Electricians and site crews have to prove that a building, mast or substation is properly earthed. They need a portable, battery-powered earth resistance tester for work where there is no mains supply. It measures electrode resistance and soil resistivity through leads to stakes, loop resistance and leakage current through plug-in clamps, and earth voltage. The user stands it on the ground, connects the leads, chooses a function, starts the test and reads the result, often in gloves and in poor light. Readings are stored and later sent to a computer. Leads, stakes and clamps are existing accessories.

Crews carry it all day and set it down roughly. Sooner or later somebody connects it to a live conductor. Replacement cells must be on sale in any shop.

| Need | Target or limit |
|---|---|
| Volume | 5,000 a year |
| Factory cost | 60 euros at most, with tooling spread over three years |
| Size, everything included | 240 × 210 × 105 mm at most |
| Mass with cells | 1.5 kg at most |
| Measuring time per set of cells | 25 h at full output |
| Test output, until the low-battery warning | at least 30 V open, 15 mA shorted |
| Lead connections | six 4 mm shrouded safety plugs (IEC 61010-031), each pushed in with 30 N |
| Computer connection | isolated serial port, nine-pin male D-sub (IEC 60807-3) |
| Functions | off and seven others, told apart by feel; 0.25 N m at most to change |
| Reading | legible from 1 m, in daylight and in the dark |
| Wrong connection | 230 V mains between any two terminals must not endanger the user |
| Climate | −10 to 40 °C, dust, water dripping on the controls |
| Fall | still measures after 1 m onto a hard floor |

---

**1. What the use asks of the structure**

Three hand loads follow from the brief: 30 N on a plug, and, as my own assumptions for a gloved hand, 50 N on a button or knob and a 1 N m twist against the end of the selector's travel. The fall loads whatever is heavy: the cells and the display. Full output with the backlight on takes an estimated 190 mA from 9 V, or 1.7 W.

**2. Six C cells**

- AA cells hold about 2.5 Ah: 2.5 / 0.19 = 13 h, half the target.
- D cells last, but six weigh about 840 g against 396 g for C cells. That takes the 1.25 kg tester to about 1.7 kg, over the limit.
- C cells give 7 / 0.19 = 37 h by rated capacity. Not all of that comes before the low-battery warning.

The cells lie in three lanes of two. Each lane's spring has 0.7 mm wire, a 7.3 mm mean diameter and five active coils. Its rate is 79,000 × 0.7⁴ / (8 × 7.3³ × 5) = 1.2 N/mm, so 8 mm of compression gives 9.8 N. Ribs beside each contact plate stop the flat end of a reversed cell 0.8 mm short of the contact. The cell at the spring end has only the plus and minus marks in the roof to guide the user. Reversed, that cell is charged by the other five and can burst, so a wire runs to the measuring board from each plate that joins two lanes. A transistor there connects the battery only while every lane gives at least 1.8 V. A lane with a reversed cell gives 1.5 − 1.5 = 0 V instead of 3 V, and never more than one fresh cell's 1.6 V, even if the reversed cell is flat.

**3. Controls above the battery, leads at the end**

Side by side, the 154 × 160 mm control board and the 82 mm battery bay take at least 154 + 82 = 236 mm. Two 2.5 mm walls make that 241 mm, over the length limit. So the board goes above the bay, and the case is 92 mm high.

Sockets could sit on top. The controls take 155 mm of the 181 mm deck, and two rows of sockets need 31 mm, so the case would grow by about 5 mm and still comply. But water could stand round the sockets, leads could lie across the display, and wiring that may be live would pass the control board. The sockets go in the end wall, away from the user.

The battery bay is set back toward the user. A 50 mm tube key then fits behind the lower sockets with about 0.5 mm to spare.

**4. Mains is meant to stop at its own board**

All six sockets are wired to a 164 × 46 mm measuring board on the floor behind them, which carries the limiting parts. One board for everything would save a ribbon, but would bring a wrongly connected conductor up under the user's fingers. A 20-way ribbon is the only cable to the top. It has enough slack for the top to lie beside the base while it is plugged in. The serial port has its own small board with optocouplers. The shells are flame-retardant ABS.

The generator's transformer feeds the terminals through 2,000 ohms in all: 31 V / 2,000 = 15.5 mA on fresh cells. The instrument divides measured voltage by measured current, so a falling output does not shift the reading.

**5. A seam held against pushed plugs**

The tub's end wall is 2.5 mm thick, but 1.9 mm under the labels, where the sockets sit, and open at the top. Its rim carries a tongue 1.4 mm thick at its foot and 2.5 mm high, inside the upper shell's lip. The lip alone would stop it only from moving outward. Eight ribs in the upper shell, two per wall, therefore hang 0.2 mm behind the tongue. I estimate that 30 N on a socket still moves the wall 1.5 mm; this needs a test. The lip overhangs the tub by 2.3 mm, so drips fall clear. There is no gasket.

**6. A sunk deck that drains**

The deck lies 11 mm below the rim. The knob is 10 mm high and the test button stands 7 mm above the deck, so the rim meets a flat floor first. Four gutters, 16 mm wide and 0.4 mm below the deck, let water out. Collars surround the keys, knob stem and button. The silicone keypad seals against a rib, a film covers the lamp and a porous membrane covers the buzzer.

The display is a backlit 128 × 75 mm LCD behind a 2 mm polycarbonate window, with 124 × 67 mm visible. Its foam pads sit near its ends, to keep its weight off the middle of the board in a fall. Nine screws hold the board to the upper shell, and three posts on the battery bay's roof support it from below.

**7. A selector made from the board itself**

A bought rotary switch would need less tooling, but I expect it to cost more per unit than a moulded rotor with its wipers, balls and springs. Here two bronze wipers run on gold-plated tracks of a board that is needed anyway, which serves the cost limit.

Two 4 mm balls press on a twelve-point star, giving a stop every 30°; eight positions take 210°. The springs' rate is 79,000 × 0.5⁴ / (8 × 3.3³ × 5) = 3.4 N/mm. Each ball nests 0.7 mm into its spring, leaving 0.5 mm of compression in a valley and 2.0 mm on a peak: about 2 to 7 N. I estimate 0.12 to 0.18 N m at the knob.

A lug under the knob meets stops on the deck at 17.5 mm radius. A 1 N m twist puts 57 N there. The stem takes an equal side force in its hole, but not the twist.

**8. Making it at 5,000 a year**

- Upper and lower shells, cover, display frame, knob, button, rotor, window: injection moulded, with draft and cored bosses. One slide in the lower shell's mould forms both label recesses and every port hole.
- Keypad: silicone pressed over carbon pills, with 0.35 mm webs that fold.
- Labels, lamp film, foam pads: cut from adhesive-backed sheet with steel-rule dies, so corners are round.
- Battery plates: embossed and blanked from 0.8 mm steel, then nickel plated.
- Wipers: progressive die, then plated.
- Springs: coiled. Boards: etched and reflowed.
- Bought: sockets, D-sub, LCD, lamp, vent, balls, inserts, screws, cells.

**9. Order of assembly**

1. Set the inserts in the lower shell. Slide in the battery plates with their springs and bend the tails over.
2. Fit the serial port and its screws, then the labels that cover those screws, then the sockets.
3. Screw down the measuring board; solder the socket wires and plug in the harnesses.
4. Fit lamp, foam, LCD and frame to the main board. Stake the wipers to the rotor.
5. Fit window, film, vent and knob to the upper shell and lay it on its face. Add detent springs, balls and rotor, then the knob's screw.
6. Drop in button and keypad; screw down the main board.
7. Plug in the ribbon, close the case and drive four screws from below.
8. Fit cells and cover; calibrate.

**10. Check against the brief**

| Target | Verdict |
|---|---|
| Volume | Met by the processes chosen: 5,000 a year is about 20 a working day, under an hour's work for each injection mould |
| Cost | Not costed; served by the board-track selector, the single slide and the lack of a gasket. Parts, assembly and tooling spread over 15,000 testers must be added up before release |
| Size | Met: 217 × 190 × 92 mm over ribs and sockets, within 240 × 210 × 105 mm |
| Mass | Met: 1.25 kg, under 1.5 kg |
| Measuring time | **Missed**: 37 h by rated capacity, but the warning at 7.5 V comes well before the cells are empty: at 1.25 V each about half is used, so 18 h. It must come later, at a voltage set by a discharge test with the regulator that the output needs, and before the weakest lane falls to 1.8 V, where the lane check cuts the battery off: at 3 × 1.8 = 5.4 V in all if the lanes are equal, at more if they are not |
| Output | **Missed** as cells fade: 31 V and 15.5 mA fresh, about 24 V and 12 mA at the warning. A step-up regulator must hold the generator's supply steady until then; it draws more as the cells fade, so other loads may have to shrink |
| Lead connections | Six fitted; the 30 N push is to be tested |
| Serial port | Connector met; signal levels to be tested, and the isolation too, with high voltage across the optocouplers |
| Functions | Eight positions met; torque to be tested. Telling them apart by feel is **not met**: the grip's ends are alike but for a 0.4 mm groove, so positions 180° apart, off among them, feel the same until the knob is turned to find a stop. One end of the grip must become a point that a glove can feel |
| Reading | To be tested |
| Mains | To be tested; no measurement category is claimed |
| Climate, dust, drips | To be tested; ports and seam have no gaskets |
| Fall | To be tested, and in doubt |

Points I leave open:

- The 1.6 mm main board may strain its soldered parts too far in the fall. A 2 mm board is the fallback.
- With mains on the generator's terminals, the thermistor must trip before the suppressor overheats. This depends on the thermistor bought. So a 250 V thermal fuse lies against the suppressor, in the generator's lead, and opens near 120 °C if the thermistor is late. The mains test must show that it opens in time.
- The current transformer runs well above its nominal current; its linearity needs checking on first samples.
- The selector's tracks are plain immersion gold, so wear needs a life test.
- The serial idle level is low on weak computer ports. If it falls short of the 3 V that an RS-232 receiver needs, the serial board must get an isolated supply of its own.
- The test button closes at 0.9 mm and stops at 1.8 mm, a short stroke for a glove. If users miss the click, the keypad's dome must get a taller web, for a longer stroke.
- Replacing the serial connector means peeling off its label.

The model that follows draws its boards without their parts, so it shows the lane check's wires but not its transistor, nor the thermal fuse. It has no regulator, later warning or pointed grip yet, and all three hold up its release. So does the costing, and so does the mains test, because people could be hurt.

design.py (build123d, millimetres) builds the pieces and their assembly, and ends with product, the parts list, where each made piece names the folder of its shop programs. Its other words: bodies: what moves as one, the first standing still; joins: how the copies of a body hold; joints: a tree, each at 0 in the pose drawn; holds_by: the pair that keeps a setting, or hand, or load; flexible: thin and springy; stops: copies that meet at the end of a range; followers: pushed along until they touch; springs: their two ends; cables: drawn only; order: each copy with the way it comes from, and how far; show: about six seconds of the product at work; set: formed after fitting; limbs: a latch, tab or flap that bends as part of its piece; yearly: how many are made in a year; spec: the ratings, loads, sizes and flows of such a product. Part 1 of 2:

FILE: design.py
"""Earth resistance tester. The socket end faces -y; the user stands at +y."""

from math import atan2, cos, degrees, radians, sin, tan

from build123d import *


UP = (Align.CENTER, Align.CENTER, Align.MIN)
DOWN = (Align.CENTER, Align.CENTER, Align.MAX)
WALL = 2.5
DRAFT, RIB_DRAFT = 1, 0.5

# Case
CASE_W, CASE_L, CASE_R = 190, 215, 14  # over the lip
FLOOR, SEAM, LIP, TOP = 5, 62.5, 65.3, 92  # heights above the table
HOOD_TAPER, HOOD_EDGE = 4, 9.5
LIP_TAPER, LIP_EDGE, OVERHANG = 2, 2, 2.3
BEAD_H, BEAD_SLOPE = 1.5, 25  # the lip stands out from the hood as a bead
BEAD = BEAD_H * tan(radians(BEAD_SLOPE))
TUB_W, TUB_L, TUB_R = CASE_W - 2 * OVERHANG, CASE_L - 2 * OVERHANG, 12.5
TUB_TAPER, TUB_EDGE = 3, 9
TONGUE_H, TONGUE_STEP, TONGUE_PLAY = 2.5, 1.1, 0.2
KEEPER, KEEPER_SPAN, KEEPER_LEAD = (8, 1.2), 60, 1  # two ribs behind the tongue on each wall
RIBS, RIB_PITCH, RIB_R, RIB_PROUD = 7, 19.2, 2.2, 1.5
FOOT_R, FOOT_SPAN = 12, (118, 155)
CASE_SCREWS = [(x, y) for x in (-74, 74) for y in (-85, 85)]
TOWER_D, TOWER_BORE, TOWER_TOP = 12, 7.6, 67
CASE_SCREW, CASE_PILOT, CASE_CLEAR, CASE_BOSS = (3.5, 13), 2.8, 4.2, 7.2
SCREW, PILOT, CLEAR, BOSS = (2.9, 9.5), 2.3, 3.4, 6

# Socket end
LABEL_T, RECESS, LABEL_PLAY, LAND = 0.5, 0.6, 0.3, 0.2
LABEL_Z, LABEL_H, LABEL_R, LABEL_END = 39, 39.5, 3.5, 75
SOCKET_LABEL_W, PORT_LABEL_W = 68.5, 63
SOCKET_LABEL_X, PORT_LABEL_X = SOCKET_LABEL_W / 2 - LABEL_END, LABEL_END - PORT_LABEL_W / 2
SOCKET_X, SOCKET_ROW = (-58.5, -39.5, -18.5), 7.8
SOCKETS = [(x, y) for y in (SOCKET_ROW, -SOCKET_ROW) for x in SOCKET_X]  # H, S, C1 above E, ES, C2
COLLAR_D, COLLAR_H, COLLAR_TAPER = 15, 4, 11
PLUG_D, SHROUD = 4, (6.4, 8.6, 16)  # 4 mm safety plug, IEC 61010-031
NECK_D, NECK_PITCH, NECK_L, NECK_FLAT, SOCKET_HOLE = 12, 0.75, 22, 5.4, 12.2
TUBE_D, TAB, NUT_D, NUT_H = 5, (4.8, 0.8, 8), 14.6, 3
PANEL = LABEL_T + WALL - RECESS
DSUB_AT = (30, 9.3)
DSUB_MOUTH, DSUB_SHELL, DSUB_H = (16.9, 8.4, 2.4), 0.4, 6  # DE-9 plug, IEC 60807-3
DSUB_PITCH, DSUB_ROWS, DSUB_FIXING, DSUB_FLANGE = 2.77, 2.84, 25, (30.8, 12.5, 1)
DSUB_PINS = [((i - (n - 1) / 2) * DSUB_PITCH, y) for n, y in ((5, DSUB_ROWS / 2), (4, -DSUB_ROWS / 2)) for i in range(n)]
DSUB_BACK, DSUB_PAD = 6, 1.5
DSUB_DEPTH = WALL - RECESS + DSUB_PAD
SERIAL_W, SERIAL_H, SERIAL_DROP = 44, 38, 12
M3, M3_HEAD, PORT_SCREW_L, COVER_SCREW_L, M3_NUT = 3, 6.72, 16, 8, (5.5, 2.4)  # ISO 10642 and ISO 4032

# Battery bay, set back so that a 50 mm tube key goes onto the lower sockets' nuts
BAY_Y, LANE = 21, 27.5
LANES = [(BAY_Y - LANE, -1), (BAY_Y, 1), (BAY_Y + LANE, -1)]  # each lane's y, and the end of the bay that its plus poles face
COVER_W, COVER_L, COVER_R = 136, 92, 6
COVER_SCREWS, INSERT = [(-62, -LANE / 2), (-62, LANE / 2)], (4, 6)  # from the bay's middle
HOOK_Y, HOOK_W, HOOK_TOE, HOOK_GAP = (-20, 20), 14, 3, WALL + 0.25
PAD, PAD_SQUEEZED = (70, 15, 4), 2.8
CELL_D, CELL_L, CELL_NUB = 26.2, 50, (6.5, 1.5)  # IEC LR14
CELL_Z = FLOOR + PAD_SQUEEZED + CELL_D / 2
ROOF = CELL_Z + CELL_D / 2
PLATE_T, PLATE_W, PLATE_H, PIP_D, PIP_H = 0.8, 13, 19, 4, 1.2
GUIDE_W, GUIDE_H, GUIDE_L, GUIDE_RAMP, GUIDE_PLAY = 3.4, 2.8, 24, 6, 0.2
SCOOP_R, SCOOP_H, MARK = 9, 11.5, (6, 1.2, 0.4)
TAIL_W, TAIL_NECK, TAIL_BEND, TAIL_L = 4, WALL - 0.55, 45, 4.5
TAIL_SLOT = (PLATE_T + 0.3, TAIL_W + 0.4)
CELL_SPRING = dict(wire=0.7, outer=8, active_coils=5, free_length=17, fitted_length=9)
STACK = PIP_H + 2 * CELL_L + CELL_SPRING["fitted_length"]
BAY_W, BAY_L = STACK + 2 * PLATE_T - 0.2, 3 * LANE - 0.5  # at the roof

# Measuring board, on the floor behind the sockets; places on it are from its middle
MEASURE_W, MEASURE_L, MEASURE_Y, MEASURE_Z = 164, 46, -48, 16.5
MEASURE_SCREWS = [(-78, -19), (-78, 19), (78, -19), (78, 19), (-35, 19), (0, 8)]
LEADS = [(-66, -19), (-4, -19), (6, -19), (-67, -11), (-14, -19), (8, -8)]  # where each socket's wire is soldered
BATTERY_PLUG, SERIAL_PLUG, PLUG_PITCH = (75.5, -8), (66, -18), 2.5  # pin 1 of each; the others follow toward -x
LINK_PLUG = (-3.75, -25)  # pin 1 on the serial board; the others follow toward +x
RIBBON_AT, RIBBON_WAYS, RIBBON_PITCH = (55, 8), 20, 1.27  # the main board's header is right above it
RIBBON_FOLDS, RIBBON_FOLD_R = [(-70, 42, -1), (0, 52, 1)], 5  # each fold's y, z and side; the slack lets the top lie beside the base

# Control deck
DECK_W, DECK_L, DECK_R, DECK_TAPER = 162, 187, 7, 15
DECK = TOP - 11  # the rim guards the knob
SCUPPER_W, SCUPPER_Y, SCUPPER_DROP = 16, 62, 0.4
UNDER = DECK - WALL
BOARD_W, BOARD_L, BOARD_R, BOARD_T = 154, 160, 4, 1.6
BOARD = UNDER - 9  # the main board's upper face
BOARD_TAB = (20, 10)
BOARD_SCREWS = [*[(s * x, y) for x, y in ((72, -74), (58, 29), (72, 74)) for s in (-1, 1)], (0, -85), (18, 29), (38, 67)]
POSTS, POST_D, POST_BORE = [(-30, 2.5), (30, 2.5), (-15, -16)], 8, 4.5
LCD_Y, LCD, VIEW = -40, (128, 75, 4.5), (124, 67)
LCD_PINS = [((i - 2.5) * 2.54, LCD_Y + 35) for i in range(6)]
LCD_PADS = (-45, 45)  # near its ends, to keep its weight off the board's middle in a fall
WINDOW, WINDOW_R, WINDOW_SEAT = (134, 77, 2), 3, 1
FRAME_WALL, FRAME_LIP, FRAME_PLAY = 1.8, 1.3, 0.3
FRAME_SCREWS = [(x, LCD_Y + y) for x in (-68.5, 68.5) for y in (-20, 20)]
KEYS, KEY_PITCH, KEY_Y, KEY = 6, 21, 13, (13, 6, 1.2)
KEY_X = [(i - (KEYS - 1) / 2) * KEY_PITCH for i in range(KEYS)]
KEY_H, KEY_TRAVEL, WEB, WEB_T, MAT, PILL = DECK - BOARD + 3.5, 1, 1.5, 0.35, (128, 18, 1.2), (4, 0.5)
VENT, BEZEL = (1.5, 0.4), (1.2, 1)
KEY_ARM, KEY_SWING = 50, 1.2
BUTTON_AT, BUTTON_D, BUTTON_FLANGE, BUTTON_WALL, FLANGE_T = (38, 47), 18, 21, 1.6, 1.2
DOME_AT, DOME_D, DOME_H, DOME_PRELOAD, MAT_TAB = (BUTTON_AT[0], BUTTON_AT[1] - KEY_Y), 8, 6, 0.1, 30  # the keypad's seventh key, under the button
PILLS = [*[(x, 0) for x in KEY_X], DOME_AT]
BUTTON_Z = BOARD + MAT[2] + KEY_TRAVEL + 0.8  # a hard push squashes the dome until the flange lands on the mat
GUARD_H, BUTTON_PLAY = 4, 0.3
BUTTON_H = DECK + GUARD_H + 3 - BUTTON_Z
LAMP_AT, LAMP_D, LAMP_LEGS, LAMP_Z = (10, 42), 5, 2.54, 2
BUZZER_AT, MEMBRANE, FILM = (10, 66), (14, 0.3), (14, 14)

# Selector, drawn at off
SELECTOR_AT, POSITIONS, STEP, OFF = (-30, 53), 8, 30, 15
SWING = (POSITIONS - 1) * STEP
KNOB_D, KNOB_DISC, KNOB_WALL, GRIP = 46, 4.5, 2, (43, 11, 10)
STEM_D, STEM_FLAT, STEM_COLLAR = 7.5, 2.8, (10.8, 2.2)
STOP_R, STOP = 17.5, (5, 2.5, 2.2)  # under the knob
ROTOR_D, ROTOR_T, HUB_D, HUB_H = 53, 2, 10.4, 4.2
WIPER_GAP, SKID_D, SKID_GAP = 2.5, 2, 0.25
ROTOR_Z = BOARD + WIPER_GAP
BALL_D, STAR_PEAK, STAR_VALLEY, STAR_BORE, STAR_LEAD = 4, 10, 8.2, 13.2, 0.8
STAR_FLANK = atan2(STAR_PEAK * sin(radians(STEP / 2)), STAR_PEAK * cos(radians(STEP / 2)) - STAR_VALLEY)
BALL_X, BALL_Z = STAR_VALLEY + BALL_D / 2 / sin(STAR_FLANK), UNDER - BALL_D / 2 - 0.1
DETENT_SPRING = dict(wire=0.5, outer=3.8, active_coils=5, free_length=8.2, fitted_length=7)
CHANNEL_W, CHANNEL_H, CHANNEL_WALL, CHANNEL_END = BALL_D + 0.2, 3.8, 1.4, BALL_X + BALL_D / 2 + DETENT_SPRING["fitted_length"]
WIPER_T, WIPER_W, WIPER_BASE, FINGER_W, FINGER_TIP = 0.2, 6, 5.5, 2, 1
WIPER_BEND_R, WIPER_RISE, WIPER_FALL = 1, 12, 30
WIPER_MID_R = WIPER_BEND_R + WIPER_T / 2
FINGER_L = (WIPER_GAP - WIPER_T - 2 * WIPER_MID_R * (1 - cos(radians(WIPER_RISE)))) / sin(radians(WIPER_RISE))
WIPER_REACH = FINGER_L * cos(radians(WIPER_RISE)) + 2 * WIPER_MID_R * sin(radians(WIPER_RISE))
WIPERS = [(90, 7.5), (270, 16)]  # angle and radius of the supply's and the method's contacts
STUD_Y, STUD_D, STUD_HEAD = -3, 1.6, (2.8, 0.8)
WIPER_SEATS = [Rot(Z=angle) * Pos(radius, -WIPER_REACH) * Rot(Y=180) for angle, radius in WIPERS]

# The floor of the label recesses, z pointing out of the case
PORTS = Plane(
    (0, (SEAM - LABEL_Z) * tan(radians(TUB_TAPER)) - TUB_L / 2, LABEL_Z),
    x_dir=(1, 0, 0), z_dir=(0, -cos(radians(TUB_TAPER)), -sin(radians(TUB_TAPER))),
).offset(-RECESS)


# ---------------------------------------------------------------- case

def cone(d, height, angle=RIB_DRAFT, **how):
    """A round boss or cored hole with draft, d across at its narrow top."""
    return Cone(d / 2 + height * tan(radians(angle)), d / 2, height, **how)


def pilot_hole(d, depth):
    """A cored hole for a thread-forming screw that enters from below; it has its size at the middle of the grip."""
    return cone(d - 2 * (depth - 1.5 * d) * tan(radians(RIB_DRAFT)), depth, align=UP, mode=Mode.SUBTRACT)


def tub(inset):
    with BuildPart() as body:
        with BuildSketch(Plane.XY.offset(SEAM)):
            RectangleRounded(TUB_W - 2 * inset, TUB_L - 2 * inset, TUB_R - inset)
        extrude(amount=FLOOR + inset - SEAM, taper=TUB_TAPER)
        fillet(body.edges().group_by(Axis.Z)[0], TUB_EDGE - inset)
    return body.part


def bay(grow):
    """With a scoop for a finger at each lane's plus end."""
    with BuildPart() as body:
        with BuildSketch(Plane.XY.offset(ROOF + grow)):
            with Locations((0, BAY_Y)):
                RectangleRounded(BAY_W + 2 * grow, BAY_L + 2 * grow, 2 + grow)
        extrude(amount=FLOOR - ROOF - grow / 2, taper=-RIB_DRAFT)
        with Locations(*[(end * (BAY_W / 2 - 2), y, FLOOR + grow / 2) for y, end in LANES]):
            Cone(SCOOP_R + grow, 1, SCOOP_H + grow / 2, align=UP)
    return body.part


def plate_guides(width):
    """Two ribs on the wall at x = 0 that hang from the roof, with a slot for a contact plate.
    Their ramps lead a cell past the plate's edge, and they keep a flat minus end off its pip."""
    with BuildPart() as guides:
        with BuildSketch():
            with Locations((-width / 2, 0.5), (width / 2, 0.5)):
                Rectangle(GUIDE_W, GUIDE_H + 0.5, align=(Align.CENTER, Align.MAX))
        extrude(amount=-GUIDE_L, taper=RIB_DRAFT)
        with BuildSketch():
            Rectangle(width + 2 * GUIDE_PLAY, 2 * (PLATE_T + GUIDE_PLAY))
        extrude(amount=-GUIDE_L, taper=-RIB_DRAFT, mode=Mode.SUBTRACT)
        with Locations((0, 0, -PLATE_H - 0.5)):
            Box(width + 1, 3 * GUIDE_H, GUIDE_L, align=DOWN, mode=Mode.SUBTRACT)
        with BuildSketch(Plane.YZ):
            Polygon((0.4, -GUIDE_L), (-GUIDE_H, GUIDE_RAMP - GUIDE_L), (-GUIDE_H, -GUIDE_L), align=None)
        extrude(amount=width, both=True, mode=Mode.SUBTRACT)
    return guides.part.rotate(Axis.Z, -90)


def scuppers(grow):
    """Four gutters through the side rims, which let rain off the deck."""
    with BuildPart() as gutters:
        with BuildSketch(Plane.YZ.offset(DECK_W / 2 - 5 - grow)) as section:
            with Locations(*[(y, DECK - SCUPPER_DROP - grow) for y in (-SCUPPER_Y, SCUPPER_Y)]):
                Trapezoid(SCUPPER_W + 2 * grow, TOP - DECK + 1 + grow, 90 + DECK_TAPER, align=(Align.CENTER, Align.MIN))
            fillet(section.vertices().group_by(Axis.Y)[0], 1 + grow)
        extrude(amount=CASE_W - DECK_W)
        mirror(about=Plane.YZ)
    return gutters.part


def deck_pan(grow):
    with BuildPart() as body:
        with BuildSketch(Plane.XY.offset(TOP)):
            RectangleRounded(DECK_W + 2 * grow, DECK_L + 2 * grow, DECK_R + grow)
        extrude(amount=DECK - grow - TOP, taper=DECK_TAPER)
        fillet(body.edges().group_by(Axis.Z)[0], 1 + grow / 2)
    return body.part


def dsub_outline(grow):
    width, height, radius = DSUB_MOUTH
    with BuildSketch() as outline:
        Trapezoid(width + 2 * radius * tan(radians(11)), height, 80, rotation=180)
        fillet(outline.vertices(), radius)
        if grow:
            offset(amount=grow)
    return outline.sketch


def label_recesses():
    with BuildSketch(PORTS) as floors:
        for x, width in ((SOCKET_LABEL_X, SOCKET_LABEL_W), (PORT_LABEL_X, PORT_LABEL_W)):
            with Locations((x, 0)):
                RectangleRounded(width + LABEL_PLAY, LABEL_H + LABEL_PLAY, LABEL_R + LABEL_PLAY / 2)
    return floors.sketch


def slide_face():
    """One slide forms both recesses, and the land between them."""
    with BuildSketch(PORTS.offset(RECESS - LAND)) as face:
        RectangleRounded(2 * LABEL_END + LABEL_PLAY, LABEL_H + LABEL_PLAY, LABEL_R + LABEL_PLAY / 2)
    return face.sketch


def port_holes():
    """What the slide pierces in the socket end."""
    with BuildPart() as holes:
        with BuildSketch(Plane(PORTS.offset(-1).origin, x_dir=(1, 0, 0), z_dir=(0, -1, 0))):
            with Locations(*SOCKETS):
                Circle(SOCKET_HOLE / 2)
                with Locations((NECK_FLAT + 0.15, 0)):
                    Rectangle(1, SOCKET_HOLE, align=(Align.MIN, Align.CENTER), mode=Mode.SUBTRACT)
            with Locations(DSUB_AT):
                add(dsub_outline(DSUB_SHELL + 0.2))
                with GridLocations(DSUB_FIXING, 0, 2, 1):
                    Circle(CLEAR / 2)
        extrude(amount=DSUB_DEPTH, both=True)
        with Locations(PORTS * Pos(*DSUB_AT)):
            with GridLocations(DSUB_FIXING, 0, 2, 1):
                Cone(M3 / 2, M3_HEAD / 2, (M3_HEAD - M3) / 2, align=DOWN)
    return holes.part


def make_lower_shell():
    with BuildPart() as room:
        add(tub(WALL))
        with Locations((0, 0, FOOT_R)):
            with GridLocations(*FOOT_SPAN, 2, 2):
                Sphere(FOOT_R - WALL, rotation=(0, 0, 45))
        # Two pads behind the wall seat the D-sub's flange
        with BuildSketch(PORTS.offset(-DSUB_DEPTH)):
            with Locations((DSUB_AT[0], DSUB_AT[1] + 6)):
                with GridLocations(DSUB_FIXING + 1, 0, 2, 1):
                    Trapezoid(8, SEAM, 90 - DRAFT, align=(Align.CENTER, Align.MAX))
        extrude(amount=WALL, taper=-3, mode=Mode.SUBTRACT)
    with BuildPart() as shell:
        add(tub(0))
        with Locations((0, 0, FOOT_R)):
            with GridLocations(*FOOT_SPAN, 2, 2):
                Sphere(FOOT_R, arc_size2=-30, rotation=(0, 0, 45), align=None)
        add(room.part, mode=Mode.SUBTRACT)
        # Tongue
        with BuildSketch(Plane.XY.offset(SEAM)):
            RectangleRounded(TUB_W - 2 * TONGUE_STEP, TUB_L - 2 * TONGUE_STEP, TUB_R - TONGUE_STEP)
            RectangleRounded(TUB_W - 2 * WALL, TUB_L - 2 * WALL, TUB_R - WALL, mode=Mode.SUBTRACT)
        extrude(amount=TONGUE_H, taper=TUB_TAPER)
        # Screw towers, cored from below
        with Locations(*[(x, y, TOWER_TOP) for x, y in CASE_SCREWS]):
            cone(TOWER_D, TOWER_TOP - FLOOR - WALL / 2, DRAFT, align=DOWN)
            Hole(CASE_CLEAR / 2, WALL)
            with Locations((0, 0, -WALL)):
                cone(TOWER_BORE, TOWER_TOP, DRAFT, align=DOWN, mode=Mode.SUBTRACT)
        # Bosses for the measuring board
        with Locations(*[Pos(x, MEASURE_Y + y, MEASURE_Z) * Rot(X=180) for x, y in MEASURE_SCREWS]):
            cone(BOSS, MEASURE_Z - FLOOR - WALL, rotation=(180, 0, 0), align=DOWN)
            pilot_hole(PILOT, MEASURE_Z - FLOOR - WALL + 0.5)
        # Battery bay; cored posts on its roof carry the main board under the keys and the display
        add(bay(WALL))
        with Locations(*[(x, y, BOARD - BOARD_T) for x, y in POSTS]):
            cone(POST_D, BOARD - BOARD_T - ROOF, DRAFT, align=DOWN)
            with Locations((0, 0, -WALL)):
                cone(POST_BORE, BOARD - BOARD_T - ROOF, DRAFT, align=DOWN, mode=Mode.SUBTRACT)
        add(bay(0), mode=Mode.SUBTRACT)
        # Dividers, guides for the plates, slots for their tails, and each lane's plus and minus
        with BuildSketch(Plane.XY.offset(ROOF)):
            with Locations((0, BAY_Y - LANE / 2), (0, BAY_Y + LANE / 2)):
                SlotOverall(2 * CELL_L, 1.5)
        extrude(amount=-9, taper=DRAFT)
        for y, width in ((LANE, PLATE_W), (-LANE / 2, PLATE_W + LANE)):
            with Locations(*[Pos(0, BAY_Y, ROOF) * Rot(Z=angle) * Pos(BAY_W / 2, y) for angle in (0, 180)]):
                add(plate_guides(width))
        with BuildSketch(Plane.XY.offset(ROOF)):
            with Locations((0, BAY_Y)):
                with GridLocations(BAY_W - TAIL_SLOT[0], LANE, 2, 3):
                    Rectangle(*TAIL_SLOT)
        extrude(amount=WALL, mode=Mode.SUBTRACT)
        with BuildSketch(Plane.XY.offset(ROOF)):
            for y, end in LANES:
                with Locations((-0.8 * CELL_L, y), (0.8 * CELL_L, y), Pos(end * 0.8 * CELL_L, y) * Rot(Z=90)):
                    Rectangle(*MARK[:2])
        extrude(amount=MARK[2], mode=Mode.SUBTRACT)
        # Slots for the cover's hooks, bosses for its inserts
        with BuildSketch(Plane.XY.offset(FLOOR)):
            with Locations(*[(COVER_W / 2 + 0.2, BAY_Y + y) for y in HOOK_Y]):
                Rectangle(WALL + HOOK_TOE + 1.2, HOOK_W + 0.6, align=(Align.MAX, Align.CENTER))
        extrude(amount=WALL, mode=Mode.SUBTRACT)
        with BuildSketch(Plane.XY.offset(FLOOR + WALL)):
            with Locations(*[(x, BAY_Y + y) for x, y in COVER_SCREWS]):
                Circle(INSERT[0] + 0.25)
        extrude(amount=INSERT[1] + 0.5, taper=DRAFT)
        with Locations(*[(x, BAY_Y + y, FLOOR) for x, y in COVER_SCREWS]):
            Cylinder(INSERT[0] / 2, INSERT[1] + 1, align=UP, mode=Mode.SUBTRACT)
        # Label recesses and ports
        extrude(slide_face(), RECESS, mode=Mode.SUBTRACT)
        extrude(label_recesses(), 2 * RECESS, mode=Mode.SUBTRACT)
        add(port_holes(), mode=Mode.SUBTRACT)
    return shell.part

def grip_rib():
    """A half-round rib that climbs the end wall and fades into the top edge."""
    sunk, lean = RIB_R - RIB_PROUD + BEAD / 2, radians(HOOD_TAPER)
    foot, bend_r = (sunk - CASE_L / 2, LIP - LIP_EDGE), HOOD_EDGE - 1.5
    climb = TOP - RIB_R - 0.2 - bend_r * (1 - sin(lean)) - foot[1]
    with BuildPart() as rib:
        with BuildLine(Plane.YZ) as path:
            wall = PolarLine(foot, climb / cos(lean), 90 - HOOD_TAPER)
            JernArc(wall @ 1, wall % 1, bend_r, HOOD_TAPER - 90)
        with BuildSketch(Plane(path.line @ 0, x_dir=(0, cos(lean), -sin(lean)), z_dir=path.line % 0)):
            Circle(RIB_R)
        sweep(path=path.line)
        fillet(rib.faces().filter_by(GeomType.PLANE).sort_by(Axis.Z)[0].edges(), LIP_EDGE)
    return rib.part


def keeper():
    """A rib on the wall at x = 0 that hangs behind the tongue, so that a plug or a hand can't push the tub's wall in."""
    face, depth = -WALL - TONGUE_PLAY, TONGUE_H + 0.5
    with BuildPart() as rib:
        with BuildSketch():
            Rectangle(*KEEPER, align=(Align.MAX, Align.CENTER))
        extrude(amount=TOP - SEAM, taper=-RIB_DRAFT)
        with BuildSketch(Plane.XZ):
            Polygon((1, 0), (1, depth), (face + depth * tan(radians(TUB_TAPER)), depth), (face, KEEPER_LEAD), (face - KEEPER_LEAD, 0), align=None)
        extrude(amount=KEEPER[1], both=True, mode=Mode.SUBTRACT)
    return rib.part

def mat_outline(inset):
    """The keypad's mat: a strip for the keys, and a tab that reaches under the test button."""
    with BuildSketch() as outline:
        RectangleRounded(MAT[0] - 2 * inset, MAT[1] - 2 * inset, 3 - inset)
        with Locations(DOME_AT):
            Rectangle(MAT_TAB - 2 * inset, DOME_AT[1], align=(Align.CENTER, Align.MAX))
            Circle(MAT_TAB / 2 - inset)
    return outline.sketch


def make_upper_shell():
    rib, inset = grip_rib(), TONGUE_STEP - TONGUE_PLAY
    with BuildPart() as room:
        with BuildSketch(Plane.XY.offset(SEAM)):
            RectangleRounded(TUB_W - 2 * inset, TUB_L - 2 * inset, TUB_R - inset)
        extrude(amount=TOP - WALL - SEAM, taper=TUB_TAPER)
        fillet(room.edges().group_by(Axis.Z)[-1], HOOD_EDGE - WALL)
        add(deck_pan(WALL), mode=Mode.SUBTRACT)
        add(scuppers(WALL), mode=Mode.SUBTRACT)
        for angle, across in ((0, TUB_W), (90, TUB_L), (180, TUB_W), (270, TUB_L)):
            with Locations(*[Rot(Z=angle) * Pos(across / 2, side * KEEPER_SPAN / 2, SEAM) for side in (-1, 1)]):
                add(keeper(), mode=Mode.SUBTRACT)
    with BuildPart() as shell:
        with BuildSketch(Plane.XY.offset(LIP)) as outline:
            RectangleRounded(CASE_W, CASE_L, CASE_R)
        extrude(amount=BEAD_H, taper=BEAD_SLOPE)
        extrude(shell.faces().sort_by(Axis.Z)[-1], TOP - LIP - BEAD_H, taper=HOOD_TAPER)
        extrude(outline.sketch, SEAM - LIP, taper=LIP_TAPER)
        fillet(shell.edges().group_by(Axis.Z)[-1], HOOD_EDGE)
        fillet(shell.edges().group_by(Axis.Z)[0], LIP_EDGE)
        add(deck_pan(0), mode=Mode.SUBTRACT)
        fillet(shell.faces().filter_by(Plane.XY).sort_by(Axis.Z)[-1].inner_wires()[0].edges(), 2)
        add(scuppers(0), mode=Mode.SUBTRACT)
        with GridLocations(RIB_PITCH, 0, RIBS, 1):
            add(rib)
            add(rib, rotation=(0, 0, 180))
        add(room.part, mode=Mode.SUBTRACT)
        # Bosses for the case and the board
        for places, seat, boss, pilot in ((CASE_SCREWS, TOWER_TOP, CASE_BOSS, CASE_PILOT), (BOARD_SCREWS, BOARD, BOSS, PILOT)):
            with Locations(*[(x, y, seat) for x, y in places]):
                cone(boss, UNDER - seat, rotation=(180, 0, 0), align=DOWN)
                pilot_hole(pilot, UNDER - seat + 0.5)
        # A rib that seals on the keypad's rim
        with BuildSketch(Plane.XY.offset(UNDER)):
            with Locations((0, KEY_Y)):
                add(mat_outline(0.5))
                add(mat_outline(2), mode=Mode.SUBTRACT)
        extrude(amount=BOARD + MAT[2] - 0.2 - UNDER, taper=RIB_DRAFT)
        # The button's sleeve, below and above the deck
        with Locations((*BUTTON_AT, BUTTON_Z + FLANGE_T)):
            cone(BUTTON_FLANGE + 0.4, UNDER - BUTTON_Z - FLANGE_T, rotation=(180, 0, 0), align=DOWN)
        with Locations((*BUTTON_AT, DECK + GUARD_H)):
            cone(BUTTON_FLANGE + 0.4, GUARD_H, DRAFT, align=DOWN)
            cone(BUTTON_D + BUTTON_PLAY, DECK + GUARD_H - BUTTON_Z, align=DOWN, mode=Mode.SUBTRACT)
        # Two channels for the detent's balls and springs; they lie open upward while the top is assembled on its face
        with BuildSketch(Plane.XY.offset(UNDER)):
            with Locations(Pos(*SELECTOR_AT) * Rot(Z=OFF)):
                Rectangle(2 * (CHANNEL_END + CHANNEL_WALL), CHANNEL_W + 2 * CHANNEL_WALL)
                Rectangle(2 * CHANNEL_END, CHANNEL_W, mode=Mode.SUBTRACT)
                Circle(STAR_PEAK + 0.5, mode=Mode.SUBTRACT)
        extrude(amount=-CHANNEL_H, taper=RIB_DRAFT)
        # Collars keep the deck's water from the keys and the knob's stem
        with BuildSketch(Plane.XY.offset(DECK)):
            with Locations(*[(x, KEY_Y) for x in KEY_X]):
                RectangleRounded(*[side + 0.8 + 2 * BEZEL[0] for side in KEY[:2]], KEY[2] + 0.4 + BEZEL[0])
        extrude(amount=BEZEL[1], taper=DRAFT)
        with Locations((*SELECTOR_AT, DECK)):
            cone(*STEM_COLLAR, DRAFT, align=UP)
        # Openings in the deck, and recesses for the window and the film
        with BuildSketch(Plane.XY.offset(UNDER)):
            with Locations((0, LCD_Y)):
                RectangleRounded(*VIEW, 1)
            with Locations(*[(x, KEY_Y) for x in KEY_X]):
                RectangleRounded(KEY[0] + 0.8, KEY[1] + 0.8, KEY[2] + 0.4)
            with Locations(SELECTOR_AT):
                Circle(STEM_D / 2 + 0.15)
            with Locations(LAMP_AT):
                Circle(LAMP_D / 2 + 0.3)
            with Locations(BUZZER_AT):
                with PolarLocations(3.2, 5):
                    Circle(0.8)
        extrude(amount=WALL + STEM_COLLAR[1], mode=Mode.SUBTRACT)
        with BuildSketch(Plane.XY.offset(DECK)):
            with Locations((0, LCD_Y)):
                RectangleRounded(WINDOW[0] + 1, WINDOW[1] + 0.6, WINDOW_R + 0.3)
        extrude(amount=-WINDOW_SEAT, mode=Mode.SUBTRACT)
        with BuildSketch(Plane.XY.offset(DECK)):
            with Locations(LAMP_AT):
                RectangleRounded(*[side + LABEL_PLAY for side in FILM], LABEL_R + LABEL_PLAY / 2)
        extrude(amount=-LABEL_T, mode=Mode.SUBTRACT)
        # The selector's two stops and its ticks
        with BuildSketch(Plane.XY.offset(DECK)):
            with Locations(SELECTOR_AT):
                for angle, side in ((OFF, 1), (OFF - SWING, -1)):
                    with Locations(Rot(Z=angle + 90) * Pos(STOP_R, side * STOP[1])):
                        Rectangle(*STOP[:2])
        extrude(amount=STOP[2], taper=RIB_DRAFT)
        with BuildSketch(Plane.XY.offset(DECK)):
            with Locations(SELECTOR_AT):
                with PolarLocations(KNOB_D / 2 + 3.5, POSITIONS, OFF - SWING, SWING, endpoint=True):
                    Rectangle(4, 1)
        extrude(amount=-0.4, mode=Mode.SUBTRACT)
    return shell.part


def make_battery_cover():
    with BuildPart() as cover:
        with BuildSketch():
            RectangleRounded(COVER_W, COVER_L, COVER_R)
        extrude(amount=-WALL, taper=3)
        # Ribs between the lanes span from the hooks to the screws
        with BuildSketch():
            with GridLocations(0, LANE, 1, 2):
                SlotOverall(2 * CELL_L, 1.5)
        extrude(amount=7.5, taper=DRAFT)
        # Hooks that reach over the floor
        with BuildSketch():
            with Locations(*[((COVER_W + HOOK_TOE - WALL) / 2, y) for y in HOOK_Y]):
                Rectangle(WALL + HOOK_TOE, HOOK_W)
        extrude(amount=2 * WALL, taper=DRAFT)
        with Locations((COVER_W / 2, 0)):
            Box(2 * HOOK_TOE, COVER_L, HOOK_GAP, align=(Align.MIN, Align.CENTER, Align.MIN), mode=Mode.SUBTRACT)
        with Locations(*[Location((x, y, -WALL), (180, 0, 0)) for x, y in COVER_SCREWS]):
            CounterSinkHole(CLEAR / 2, M3_HEAD / 2, counter_sink_angle=90)
    return cover.part


def make_socket_label():
    with BuildPart() as label:
        with BuildSketch():
            RectangleRounded(SOCKET_LABEL_W, LABEL_H, LABEL_R)
            with Locations(*[(x - SOCKET_LABEL_X, y) for x, y in SOCKETS]):
                Circle(SOCKET_HOLE / 2 + 0.2, mode=Mode.SUBTRACT)
        extrude(amount=LABEL_T)
    return label.part


def make_port_label():
    with BuildPart() as label:
        with BuildSketch():
            RectangleRounded(PORT_LABEL_W, LABEL_H, LABEL_R)
            with Locations((DSUB_AT[0] - PORT_LABEL_X, DSUB_AT[1])):
                add(dsub_outline(DSUB_SHELL + 0.2), mode=Mode.SUBTRACT)
        extrude(amount=LABEL_T)
    return label.part


def make_lamp_film():
    """Seals the lamp's hole"""
    with BuildPart() as film:
        with BuildSketch():
            RectangleRounded(*FILM, LABEL_R)
        extrude(amount=LABEL_T)
    return film.part


def make_foam_pad():
    with BuildPart() as pad:
        with BuildSketch():
            RectangleRounded(*PAD[:2], 2)
        extrude(amount=PAD[2])
    return pad.part


# ---------------------------------------------------------------- battery

def battery_plate(lanes, bent):
    """A contact plate across one lane or two. Its tails pass through the roof and are bent over.
    Each pip meets a plus pole, or centres a spring and takes its side load."""
    mid_r, angle = 1.5 * PLATE_T, TAIL_BEND if bent else 0
    with BuildPart() as tail:
        with BuildSketch(Plane.YZ):
            with BuildLine():
                neck = Line((0, PLATE_T / 2), (TAIL_NECK, PLATE_T / 2))
                knee = JernArc(neck @ 1, neck % 1, mid_r, angle) if bent else PolarLine(neck @ 1, mid_r * radians(TAIL_BEND), 0)
                tip = PolarLine(knee @ 1, TAIL_L, angle)
            trace(line_width=PLATE_T)
        extrude(amount=TAIL_W / 2, both=True)
        with Locations(Pos(0, *tuple(tip @ 0.5)[:2]) * Rot(X=angle)):
            Cylinder(0.8, 2 * PLATE_T, mode=Mode.SUBTRACT)  # the wire's eye
    with BuildPart() as plate:
        with BuildSketch():
            RectangleRounded(PLATE_W + (lanes - 1) * LANE, PLATE_H, 2, align=(Align.CENTER, Align.MAX))
        extrude(amount=PLATE_T)
        with GridLocations(LANE, 0, lanes, 1):
            add(tail.part)
            with Locations((0, -CELL_D / 2, PLATE_T)):
                Cone(PIP_D / 2 + PIP_H, PIP_D / 2, PIP_H, align=UP)
            with Locations((0, -CELL_D / 2, 0)):
                Cone(PIP_D / 2 + PIP_H, PIP_D / 2, PIP_H, align=UP, mode=Mode.SUBTRACT)
    return plate.part


def make_terminal_plate(bent=True):
    return battery_plate(1, bent)


def make_link_plate(bent=True):
    return battery_plate(2, bent)


def coil(sizes):
    with BuildPart() as spring:
        with BuildSketch():
            Circle(sizes["outer"] / 2)
            Circle(sizes["outer"] / 2 - sizes["wire"], mode=Mode.SUBTRACT)
        extrude(amount=sizes["fitted_length"])
    return spring.part


def make_cell_spring():
    return coil(CELL_SPRING)


# ---------------------------------------------------------------- display, keys and button

def make_window():
    with BuildPart() as window:
        with BuildSketch():
            RectangleRounded(*WINDOW[:2], WINDOW_R)
        extrude(amount=WINDOW[2], taper=DRAFT)
        fillet(window.edges().group_by(Axis.Z)[-1], 0.8)
    return window.part


def make_display_frame():
    pocket, seat = [side + 2 * FRAME_PLAY for side in LCD[:2]], PAD_SQUEEZED + LCD[2]
    with BuildPart() as frame:
        with BuildSketch():
            RectangleRounded(*[side + 2 * FRAME_WALL for side in pocket], 2)
        extrude(amount=seat + FRAME_LIP, taper=DRAFT)
        with Locations(*[(x, y - LCD_Y) for x, y in FRAME_SCREWS]):
            cone(BOSS, seat + FRAME_LIP, align=UP)
            pilot_hole(PILOT, seat + FRAME_LIP)
        with BuildSketch():
            RectangleRounded(*pocket, 0.5)
        extrude(amount=seat, taper=RIB_DRAFT, mode=Mode.SUBTRACT)
        with BuildSketch(Plane.XY.offset(seat)):
            RectangleRounded(*VIEW, 1)
        extrude(amount=FRAME_LIP, mode=Mode.SUBTRACT)
    return frame.part


def make_keypad():
    def keys(z, grow, dome=True):
        with BuildSketch(Plane.XY.offset(z)) as row:
            with Locations(*[(x, 0) for x in KEY_X]):
                RectangleRounded(KEY[0] + 2 * grow, KEY[1] + 2 * grow, KEY[2] + grow)
            if dome:
                with Locations(DOME_AT):
                    Circle(DOME_D / 2 + grow)
        return row.sketch

    shoulder, hollow = MAT[2] + WEB, WEB - WEB_T / cos(radians(45))
    with BuildPart() as keypad:
        extrude(mat_outline(0), MAT[2])
        extrude(keys(MAT[2], WEB), WEB, taper=45)
        extrude(keys(shoulder, 0, dome=False), KEY_H - shoulder, taper=RIB_DRAFT)
        fillet(keypad.edges().group_by(Axis.Z)[-1], 0.8)
        with Locations((*DOME_AT, shoulder)):
            Cylinder(DOME_D / 2, DOME_H - shoulder, align=UP)
        # The hollow under each web, grooves that let its air out, and the boss that carries the pill
        extrude(keys(0, hollow), MAT[2], mode=Mode.SUBTRACT)
        extrude(keys(MAT[2], hollow), WEB - 0.2, taper=45, mode=Mode.SUBTRACT)
        add(keypad_vents(), mode=Mode.SUBTRACT)
        with Locations(*[(x, y, KEY_TRAVEL + PILL[1]) for x, y in PILLS]):
            Cylinder(PILL[0] / 2, WEB, align=UP)
    return keypad.part


def keypad_vents():
    with BuildPart() as grooves:
        Box(MAT[0], *VENT, align=UP)
        with Locations(DOME_AT):
            Box(VENT[0], DOME_AT[1], VENT[1], align=(Align.CENTER, Align.MAX, Align.MIN))
    return grooves.part


def make_test_button():
    with BuildPart() as button:
        cone(BUTTON_D, BUTTON_H, align=UP)
        fillet(button.edges().group_by(Axis.Z)[-1], 2)
        Cylinder(BUTTON_FLANGE / 2, FLANGE_T, align=UP)
        cone(BUTTON_D - 2 * BUTTON_WALL, BUTTON_H - BUTTON_WALL, align=UP, mode=Mode.SUBTRACT)
        # A hollow post stands on the keypad's dome, which it presses a little at rest
        foot = BOARD + DOME_H - DOME_PRELOAD - BUTTON_Z
        post = BUTTON_H - BUTTON_WALL - foot
        with Locations((0, 0, foot)):
            cone(DOME_D - 1, post, rotation=(180, 0, 0), align=DOWN)
            cone(DOME_D - 3.4, post, align=UP, mode=Mode.SUBTRACT)
    return button.part


# ---------------------------------------------------------------- selector

def make_knob():
    """The grip points along +x; z = 0 runs on the deck."""
    stem_end, roof = ROTOR_Z + ROTOR_T - DECK, GRIP[2] - KNOB_WALL
    with BuildPart() as knob:
        Cone(KNOB_D / 2, KNOB_D / 2 - 0.3, KNOB_DISC, align=UP)
        with BuildSketch(Plane.XY.offset(KNOB_DISC)):
            SlotOverall(*GRIP[:2])
        extrude(amount=GRIP[2] - KNOB_DISC, taper=3)
        fillet(knob.edges().group_by(Axis.Z)[-1], 1.5)
        Cylinder(KNOB_D / 2 - KNOB_WALL, KNOB_DISC - KNOB_WALL, align=UP, mode=Mode.SUBTRACT)
        with BuildSketch():
            SlotOverall(*[side - 2 * KNOB_WALL for side in GRIP[:2]])
        extrude(amount=roof, taper=2, mode=Mode.SUBTRACT)
        with Locations((GRIP[0] / 3, 0, GRIP[2])):
            Box(GRIP[0] / 4, 1, 0.4, align=DOWN, mode=Mode.SUBTRACT)  # the pointer
        # A lug joined to the rim meets the stops, so that the stem carries only the detent's torque
        with BuildSketch(Plane.XY.offset(KNOB_DISC - KNOB_WALL)):
            with Locations((0, STOP_R + 1)):
                Rectangle(STOP[1], STOP[0] + 2)
        extrude(amount=-STOP[2], taper=RIB_DRAFT)
        # Stem with a flat that drives the rotor
        with Locations((0, 0, stem_end)):
            cone(STEM_D - 0.1, roof - stem_end, rotation=(180, 0, 0), align=DOWN)
            pilot_hole(PILOT, roof - stem_end)
        with BuildSketch(Plane.XY.offset(stem_end)):
            with Locations((0, STEM_FLAT - 0.05)):
                Rectangle(STEM_D, STEM_D, align=(Align.CENTER, Align.MIN))
        extrude(amount=HUB_H + 0.5, taper=RIB_DRAFT, mode=Mode.SUBTRACT)
    return knob.part


def make_rotor(staked=True):
    with BuildPart() as rotor:
        Cylinder(ROTOR_D / 2, ROTOR_T, align=UP)
        # Detent star; its chamfer presses the balls back as the rotor goes in
        for z, inset in ((0, 0), (HUB_H - STAR_LEAD, 0.04), (HUB_H, STAR_LEAD)):
            with BuildSketch(Plane.XY.offset(ROTOR_T + z)):
                Polygon(*[Vector((STAR_PEAK if i % 2 else STAR_VALLEY) - inset, 0).rotate(Axis.Z, i * STEP / 2) for i in range(720 // STEP)], align=None)
        loft(ruled=True)
        with BuildSketch(Plane.XY.offset(ROTOR_T)):
            Circle(STAR_BORE / 2)
            Circle(HUB_D / 2, mode=Mode.SUBTRACT)
        extrude(amount=HUB_H, taper=-RIB_DRAFT, mode=Mode.SUBTRACT)
        with BuildSketch(Plane.XY.offset(ROTOR_T)):
            Circle(STEM_D / 2 + 0.05)
            with Locations((0, STEM_FLAT + 0.1)):
                Rectangle(STEM_D, STEM_D, align=(Align.CENTER, Align.MIN), mode=Mode.SUBTRACT)
        extrude(amount=HUB_H, taper=-RIB_DRAFT, mode=Mode.SUBTRACT)
        Hole(CLEAR / 2)
        # Three skids land on the board before a hand on the knob can flatten the wipers
        with PolarLocations(ROTOR_D / 2 - SKID_D, 3, 60):
            cone(SKID_D, WIPER_GAP - SKID_GAP, rotation=(180, 0, 0), align=UP)
        # Each wiper lies between two lugs, on a stud
        head = STUD_HEAD[1]
        with Locations(*[seat * Pos(0, STUD_Y) for seat in WIPER_SEATS]):
            with GridLocations(WIPER_W + 1.4, 0, 2, 1):
                Box(1.2, 4, 1, align=UP)
            Cylinder(STUD_D / 2, WIPER_T + head * (1 if staked else (STUD_HEAD[0] / STUD_D) ** 2), align=UP)
            if staked:
                with Locations((0, 0, WIPER_T)):
                    Cylinder(STUD_HEAD[0] / 2, head, align=UP)
    return rotor.part


def make_wiper():
    """The base lies on z = 0; two fingers rise along +y to their crests."""
    with BuildPart() as wiper:
        with BuildSketch(Plane.YZ):
            with BuildLine():
                base = Line((-WIPER_BASE, WIPER_T / 2), (0, WIPER_T / 2))
                root = JernArc(base @ 1, base % 1, WIPER_MID_R, WIPER_RISE)
                finger = PolarLine(root @ 1, FINGER_L, WIPER_RISE)
                crest = JernArc(finger @ 1, finger % 1, WIPER_MID_R, -WIPER_RISE - WIPER_FALL)
                PolarLine(crest @ 1, FINGER_TIP, -WIPER_FALL)
            trace(line_width=WIPER_T)
        extrude(amount=WIPER_W / 2, both=True)
        with BuildSketch():
            with Locations((0, STUD_Y)):
                Circle(STUD_D / 2 + 0.05)
            with Locations((0, -1)):
                RectangleRounded(WIPER_W - 2 * FINGER_W, 2 * WIPER_REACH, 0.8, align=(Align.CENTER, Align.MIN))
        extrude(amount=WIPER_GAP + 1, mode=Mode.SUBTRACT)
    return wiper.part


def make_detent_spring():
    return coil(DETENT_SPRING)


# ---------------------------------------------------------------- boards

def make_main_board():
    with BuildPart() as board:
        with BuildSketch() as outline:
            RectangleRounded(BOARD_W, BOARD_L, BOARD_R)
            with Locations((0, -BOARD_L / 2)):
                RectangleRounded(BOARD_TAB[0], 2 * BOARD_TAB[1], BOARD_R)
            fillet(outline.vertices().filter_by(lambda corner: abs(corner.X) < BOARD_TAB[0] and corner.Y > -BOARD_L / 2 - 1), 2)
        extrude(amount=BOARD_T)
        with Locations(*BOARD_SCREWS, *FRAME_SCREWS):
            Hole(1.6)
        with Locations(SELECTOR_AT):
            Hole(3.2)  # clears the head of the knob's screw
        with Locations(*LCD_PINS):
            Hole(0.5)
        with Locations(LAMP_AT):
            with GridLocations(LAMP_LEGS, 0, 2, 1):
                Hole(0.45)
        mirror(about=Plane.YZ, mode=Mode.REPLACE)  # it is fitted face down
    return board.part

def make_measuring_board():
    with BuildPart() as board:
        with BuildSketch():
            RectangleRounded(MEASURE_W, MEASURE_L, 2)
        extrude(amount=BOARD_T)
        with Locations(*MEASURE_SCREWS):
            Hole(1.6)
    return board.part


def make_serial_board():
    with BuildPart() as board:
        with BuildSketch():
            with Locations((0, -SERIAL_DROP)):
                RectangleRounded(SERIAL_W, SERIAL_H, 2)
        extrude(amount=BOARD_T)
        with Locations(*DSUB_PINS):
            Hole(0.5)
        with GridLocations(DSUB_FIXING, 0, 2, 1):
            Hole(1.6)
    return board.part

# ---------------------------------------------------------------- bought parts: outer sizes only

def make_socket_body():
    with BuildPart() as body:
        Cone(COLLAR_D / 2, COLLAR_D / 2 - COLLAR_H * tan(radians(COLLAR_TAPER)), COLLAR_H, align=UP)
        fillet(body.edges().group_by(Axis.Z)[-1], 0.7)
        Cylinder(NECK_D / 2, NECK_L, align=DOWN)
        with Locations((NECK_FLAT, 0)):
            Box(1, NECK_D, NECK_L, align=(Align.MIN, Align.CENTER, Align.MAX), mode=Mode.SUBTRACT)  # keeps it from turning
        Hole(TUBE_D / 2)
        with BuildSketch(Plane.XY.offset(COLLAR_H)):
            Circle(SHROUD[1] / 2)
            Circle(SHROUD[0] / 2, mode=Mode.SUBTRACT)
        extrude(amount=-SHROUD[2], mode=Mode.SUBTRACT)
    return body.part


def make_socket_contact():
    with BuildPart() as contact:
        with Locations((0, 0, COLLAR_H - 0.5)):
            Cylinder(TUBE_D / 2 + 0.03, NECK_L + COLLAR_H - 0.5, align=DOWN)
            Hole(PLUG_D / 2, NECK_L)
        with Locations((0, 0, -NECK_L)):
            Box(*TAB, align=DOWN)
        with Locations((0, 0, 3 - NECK_L - TAB[2])):
            Cylinder(0.8, TAB[1], rotation=(90, 0, 0), mode=Mode.SUBTRACT)
    return contact.part


def make_socket_nut():
    with BuildPart() as nut:
        Cylinder(NUT_D / 2, NUT_H, align=DOWN)
        Hole(NECK_D / 2)
        with Locations((0, 0, -NUT_H)):
            Box(NUT_D, 2, 1, align=UP, mode=Mode.SUBTRACT)
    return nut.part


def make_dsub_shell():
    with BuildPart() as shell:
        with BuildSketch():
            RectangleRounded(*DSUB_FLANGE[:2], 1)
        extrude(amount=-DSUB_FLANGE[2])
        extrude(dsub_outline(DSUB_SHELL), DSUB_H)
        extrude(dsub_outline(0), DSUB_H, both=True, mode=Mode.SUBTRACT)
        with GridLocations(DSUB_FIXING, 0, 2, 1):
            Cylinder(2.5, DSUB_BACK, align=DOWN)
            Hole(M3 / 2)
    return shell.part


def make_dsub_insulator():
    with BuildPart() as insulator:
        extrude(dsub_outline(0), -DSUB_BACK)
        with Locations(*DSUB_PINS):
            Hole(0.4)
    return insulator.part


def make_dsub_pins():
    with BuildPart() as pins:
        with Locations(*DSUB_PINS):
            Cylinder(0.5, DSUB_H - 0.8, align=UP)
            Cylinder(0.4, DSUB_BACK + BOARD_T + 1.5, align=DOWN)
        fillet(pins.edges().group_by(Axis.Z)[-1], 0.4)
    return pins.part


def make_cell():
    with BuildPart() as cell:
        Cylinder(CELL_D / 2, CELL_L - CELL_NUB[1], align=UP)
        fillet(cell.edges().filter_by(GeomType.CIRCLE), 1)
        Cylinder(CELL_NUB[0] / 2, CELL_L, align=UP)
    return cell.part


def make_lcd():
    with BuildPart() as lcd:
        Box(*LCD, align=UP)
    return lcd.part


def make_lcd_pins():
    with BuildPart() as pins:
        with Locations(*[(x, y - LCD_Y) for x, y in LCD_PINS]):
            Box(0.64, 0.64, PAD_SQUEEZED + BOARD_T + 1.5, align=DOWN)
    return pins.part


def make_pill():
    with BuildPart() as pill:
        Cylinder(PILL[0] / 2, PILL[1], align=UP)
    return pill.part


def make_lamp():
    with BuildPart() as lamp:
        Cylinder(LAMP_D / 2, 8.6, align=UP)
        fillet(lamp.edges().group_by(Axis.Z)[-1], LAMP_D / 2 - 0.1)
        Cylinder(LAMP_D / 2 + 0.4, 1, align=UP)
        with GridLocations(LAMP_LEGS, 0, 2, 1):
            Box(0.5, 0.5, LAMP_Z + BOARD_T + 1.5, align=DOWN)
    return lamp.part


def make_membrane():
    with BuildPart() as membrane:
        Cylinder(MEMBRANE[0] / 2, MEMBRANE[1], align=DOWN)
    return membrane.part


def make_ball():
    with BuildPart() as ball:
        Sphere(BALL_D / 2)
    return ball.part


def make_insert():
    with BuildPart() as insert:
        Cylinder(INSERT[0] / 2, INSERT[1], align=DOWN)
        Hole(M3 / 2)
    return insert.part


def make_tapping_screw(d, length):
    with BuildPart() as screw:
        Cylinder(0.95 * d, 0.83 * d, align=UP)
        fillet(screw.edges().group_by(Axis.Z)[-1], 0.35 * d)
        Cylinder(d / 2, length, align=DOWN)
        chamfer(screw.edges().group_by(Axis.Z)[0], 0.4 * d)
        with Locations((0, 0, 0.83 * d)):
            with PolarLocations(0, 2, angular_range=180):
                Box(d, d / 4, 0.4 * d, align=DOWN, mode=Mode.SUBTRACT)
    return screw.part


def make_m3_nut():
    with BuildPart() as nut:
        with BuildSketch():
            RegularPolygon(M3_NUT[0] / 2, 6, major_radius=False)
        extrude(amount=M3_NUT[1])
        Hole(M3 / 2)
    return nut.part


def make_countersunk_screw(length):
    with BuildPart() as screw:
        Cone(M3 / 2, M3_HEAD / 2, (M3_HEAD - M3) / 2, align=DOWN)
        Cylinder(M3 / 2, length, align=DOWN)
        with BuildSketch():
            RegularPolygon(1, 6, major_radius=False)
        extrude(amount=-1.2, mode=Mode.SUBTRACT)
    return screw.part


# ---------------------------------------------------------------- places

FLIP = Rot(X=180)
SOCKET_SEATS = [PORTS.location * Pos(x, y, LABEL_T) for x, y in SOCKETS]
DSUB_SEAT = PORTS.location * Pos(*DSUB_AT, -DSUB_DEPTH)
SERIAL_SEAT = DSUB_SEAT * Pos(Z=-DSUB_BACK) * Rot(Y=180)
DIAL = Pos(*SELECTOR_AT) * Rot(Z=OFF)
ROTOR_SEAT = DIAL * Pos(Z=ROTOR_Z)
MEASURE_SEAT, COVER_SEAT = Pos(0, MEASURE_Y, MEASURE_Z), Pos(0, BAY_Y, FLOOR)
DETENTS = [DIAL * Rot(Z=angle) * Pos(Z=BALL_Z) * Rot(Y=90) for angle in (0, 180)]
TAIL_TIP = Pos(0, TAIL_NECK, 2 * PLATE_T) * Rot(X=TAIL_BEND) * Pos(0, TAIL_L, -1.5 * PLATE_T)


def plate_seat(end, y):
    """On an end wall of the bay, under the roof, z pointing at the cells."""
    return Pos(end * BAY_W / 2, BAY_Y + y, ROOF) * Rot(Z=-90 * end) * Rot(X=90 + RIB_DRAFT)


def cell_seat(y, end, i):
    return Pos(end * (STACK / 2 - PIP_H - (i + 1) * CELL_L), y, CELL_Z) * Rot(Y=90 * end)


def point(place, *local):
    return list((place * Pos(*local)).position)


def way(place, *local):
    return list(Vector(point(place, *local)) - place.position)


def wire(colour, *stations, d=1.4):
    return {"d": d, "finish": f"{colour} plastic", "through": [["case", at, heading] for at, heading in stations]}


def pad_at(first, pin=0):
    """A pad on the measuring board, reached from above; pin counts from 0."""
    return point(MEASURE_SEAT, first[0] - pin * PLUG_PITCH, first[1], BOARD_T), [0, 0, -1]


def ribbon_core(pin):
    """From its pin on the measuring board, through the two slack folds, to the same pin on the main board."""
    x, y, row = RIBBON_AT[0] + (pin - (RIBBON_WAYS - 1) / 2) * RIBBON_PITCH, MEASURE_Y + RIBBON_AT[1], RIBBON_PITCH * (1 if pin % 2 else -1)
    folds = [([x, fold_y + side * out * RIBBON_FOLD_R, fold_z + up * RIBBON_FOLD_R], [0, -side * up, out])
             for fold_y, fold_z, side in RIBBON_FOLDS for out, up in ((0, -1), (1, 0), (0, 1))]
    return ([x - row / 2, y + row, MEASURE_Z + BOARD_T], [0, 0, 1]), *folds, ([x - row / 2, y - row, BOARD - BOARD_T], [0, 0, 1])


if __name__ == "__main__":
    socket, contact, nut = make_socket_body(), make_socket_contact(), make_socket_nut()
    screw, case_screw = make_tapping_screw(*SCREW), make_tapping_screw(*CASE_SCREW)
    port_screw, cover_screw, port_nut = make_countersunk_screw(PORT_SCREW_L), make_countersunk_screw(COVER_SCREW_L), make_m3_nut()
    terminal, link, cell, cell_spring = make_terminal_plate(), make_link_plate(), make_cell(), make_cell_spring()
    pad, insert, pill, wiper, ball, detent_spring = make_foam_pad(), make_insert(), make_pill(), make_wiper(), make_ball(), make_detent_spring()
    assembly = Compound(children=[
        Location() * make_lower_shell(),  # Lower shell-1
        Location() * make_upper_shell(),  # Upper shell-1
        *[Pos(x, y, TOWER_TOP - WALL) * FLIP * case_screw for x, y in CASE_SCREWS],  # Case screw
        PORTS.location * Pos(SOCKET_LABEL_X, 0) * make_socket_label(),  # Socket label-1
        PORTS.location * Pos(PORT_LABEL_X, 0) * make_port_label(),  # Port label-1
        SOCKET_SEATS[0] * socket,  # Red socket-1
        SOCKET_SEATS[1] * socket,  # Yellow socket-1
        SOCKET_SEATS[2] * socket,  # Blue socket-1
        SOCKET_SEATS[3] * socket,  # Black socket-1
        SOCKET_SEATS[4] * socket,  # Green socket-1
        SOCKET_SEATS[5] * socket,  # Black socket-2
        *[seat * contact for seat in SOCKET_SEATS],  # Socket contact
        *[seat * Pos(Z=-PANEL) * nut for seat in SOCKET_SEATS],  # Socket nut
        DSUB_SEAT * make_dsub_shell(),  # D-sub shell-1
        DSUB_SEAT * make_dsub_insulator(),  # D-sub insulator-1
        DSUB_SEAT * make_dsub_pins(),  # D-sub pins-1
        *[DSUB_SEAT * Pos(side * DSUB_FIXING / 2, 0, DSUB_DEPTH) * port_screw for side in (-1, 1)],  # Port screw
        SERIAL_SEAT * make_serial_board(),  # Serial board-1
        *[SERIAL_SEAT * Pos(side * DSUB_FIXING / 2, 0, BOARD_T) * port_nut for side in (1, -1)],  # Port nut
        MEASURE_SEAT * make_measuring_board(),  # Measuring board-1
        *[MEASURE_SEAT * Pos(x, y, BOARD_T) * screw for x, y in MEASURE_SCREWS],  # Base screw
        *[plate_seat(end, end * LANE) * terminal for end in (-1, 1)],  # Terminal plate
        *[plate_seat(end, -end * LANE / 2) * link for end in (-1, 1)],  # Link plate
        *[cell_seat(y, end, 1) * FLIP * cell_spring for y, end in LANES],  # Cell spring
        *[cell_seat(y, end, i) * cell for y, end in LANES for i in (0, 1)],  # Cell
        COVER_SEAT * make_battery_cover(),  # Battery cover-1
        *[Pos(0, y, FLOOR) * pad for y, _ in LANES],  # Foam pad
        *[COVER_SEAT * Pos(x, y) * FLIP * insert for x, y in COVER_SCREWS],  # Insert
        *[COVER_SEAT * Pos(x, y, -WALL) * FLIP * cover_screw for x, y in COVER_SCREWS],  # Cover screw
        Pos(0, LCD_Y, DECK - WINDOW_SEAT) * make_window(),  # Window-1
        Pos(*LAMP_AT, DECK - LABEL_T) * make_lamp_film(),  # Lamp film-1
        Pos(*BUZZER_AT, UNDER) * make_membrane(),  # Sound vent-1
        Pos(Z=BOARD) * Rot(Y=180) * make_main_board(),  # Main board-1
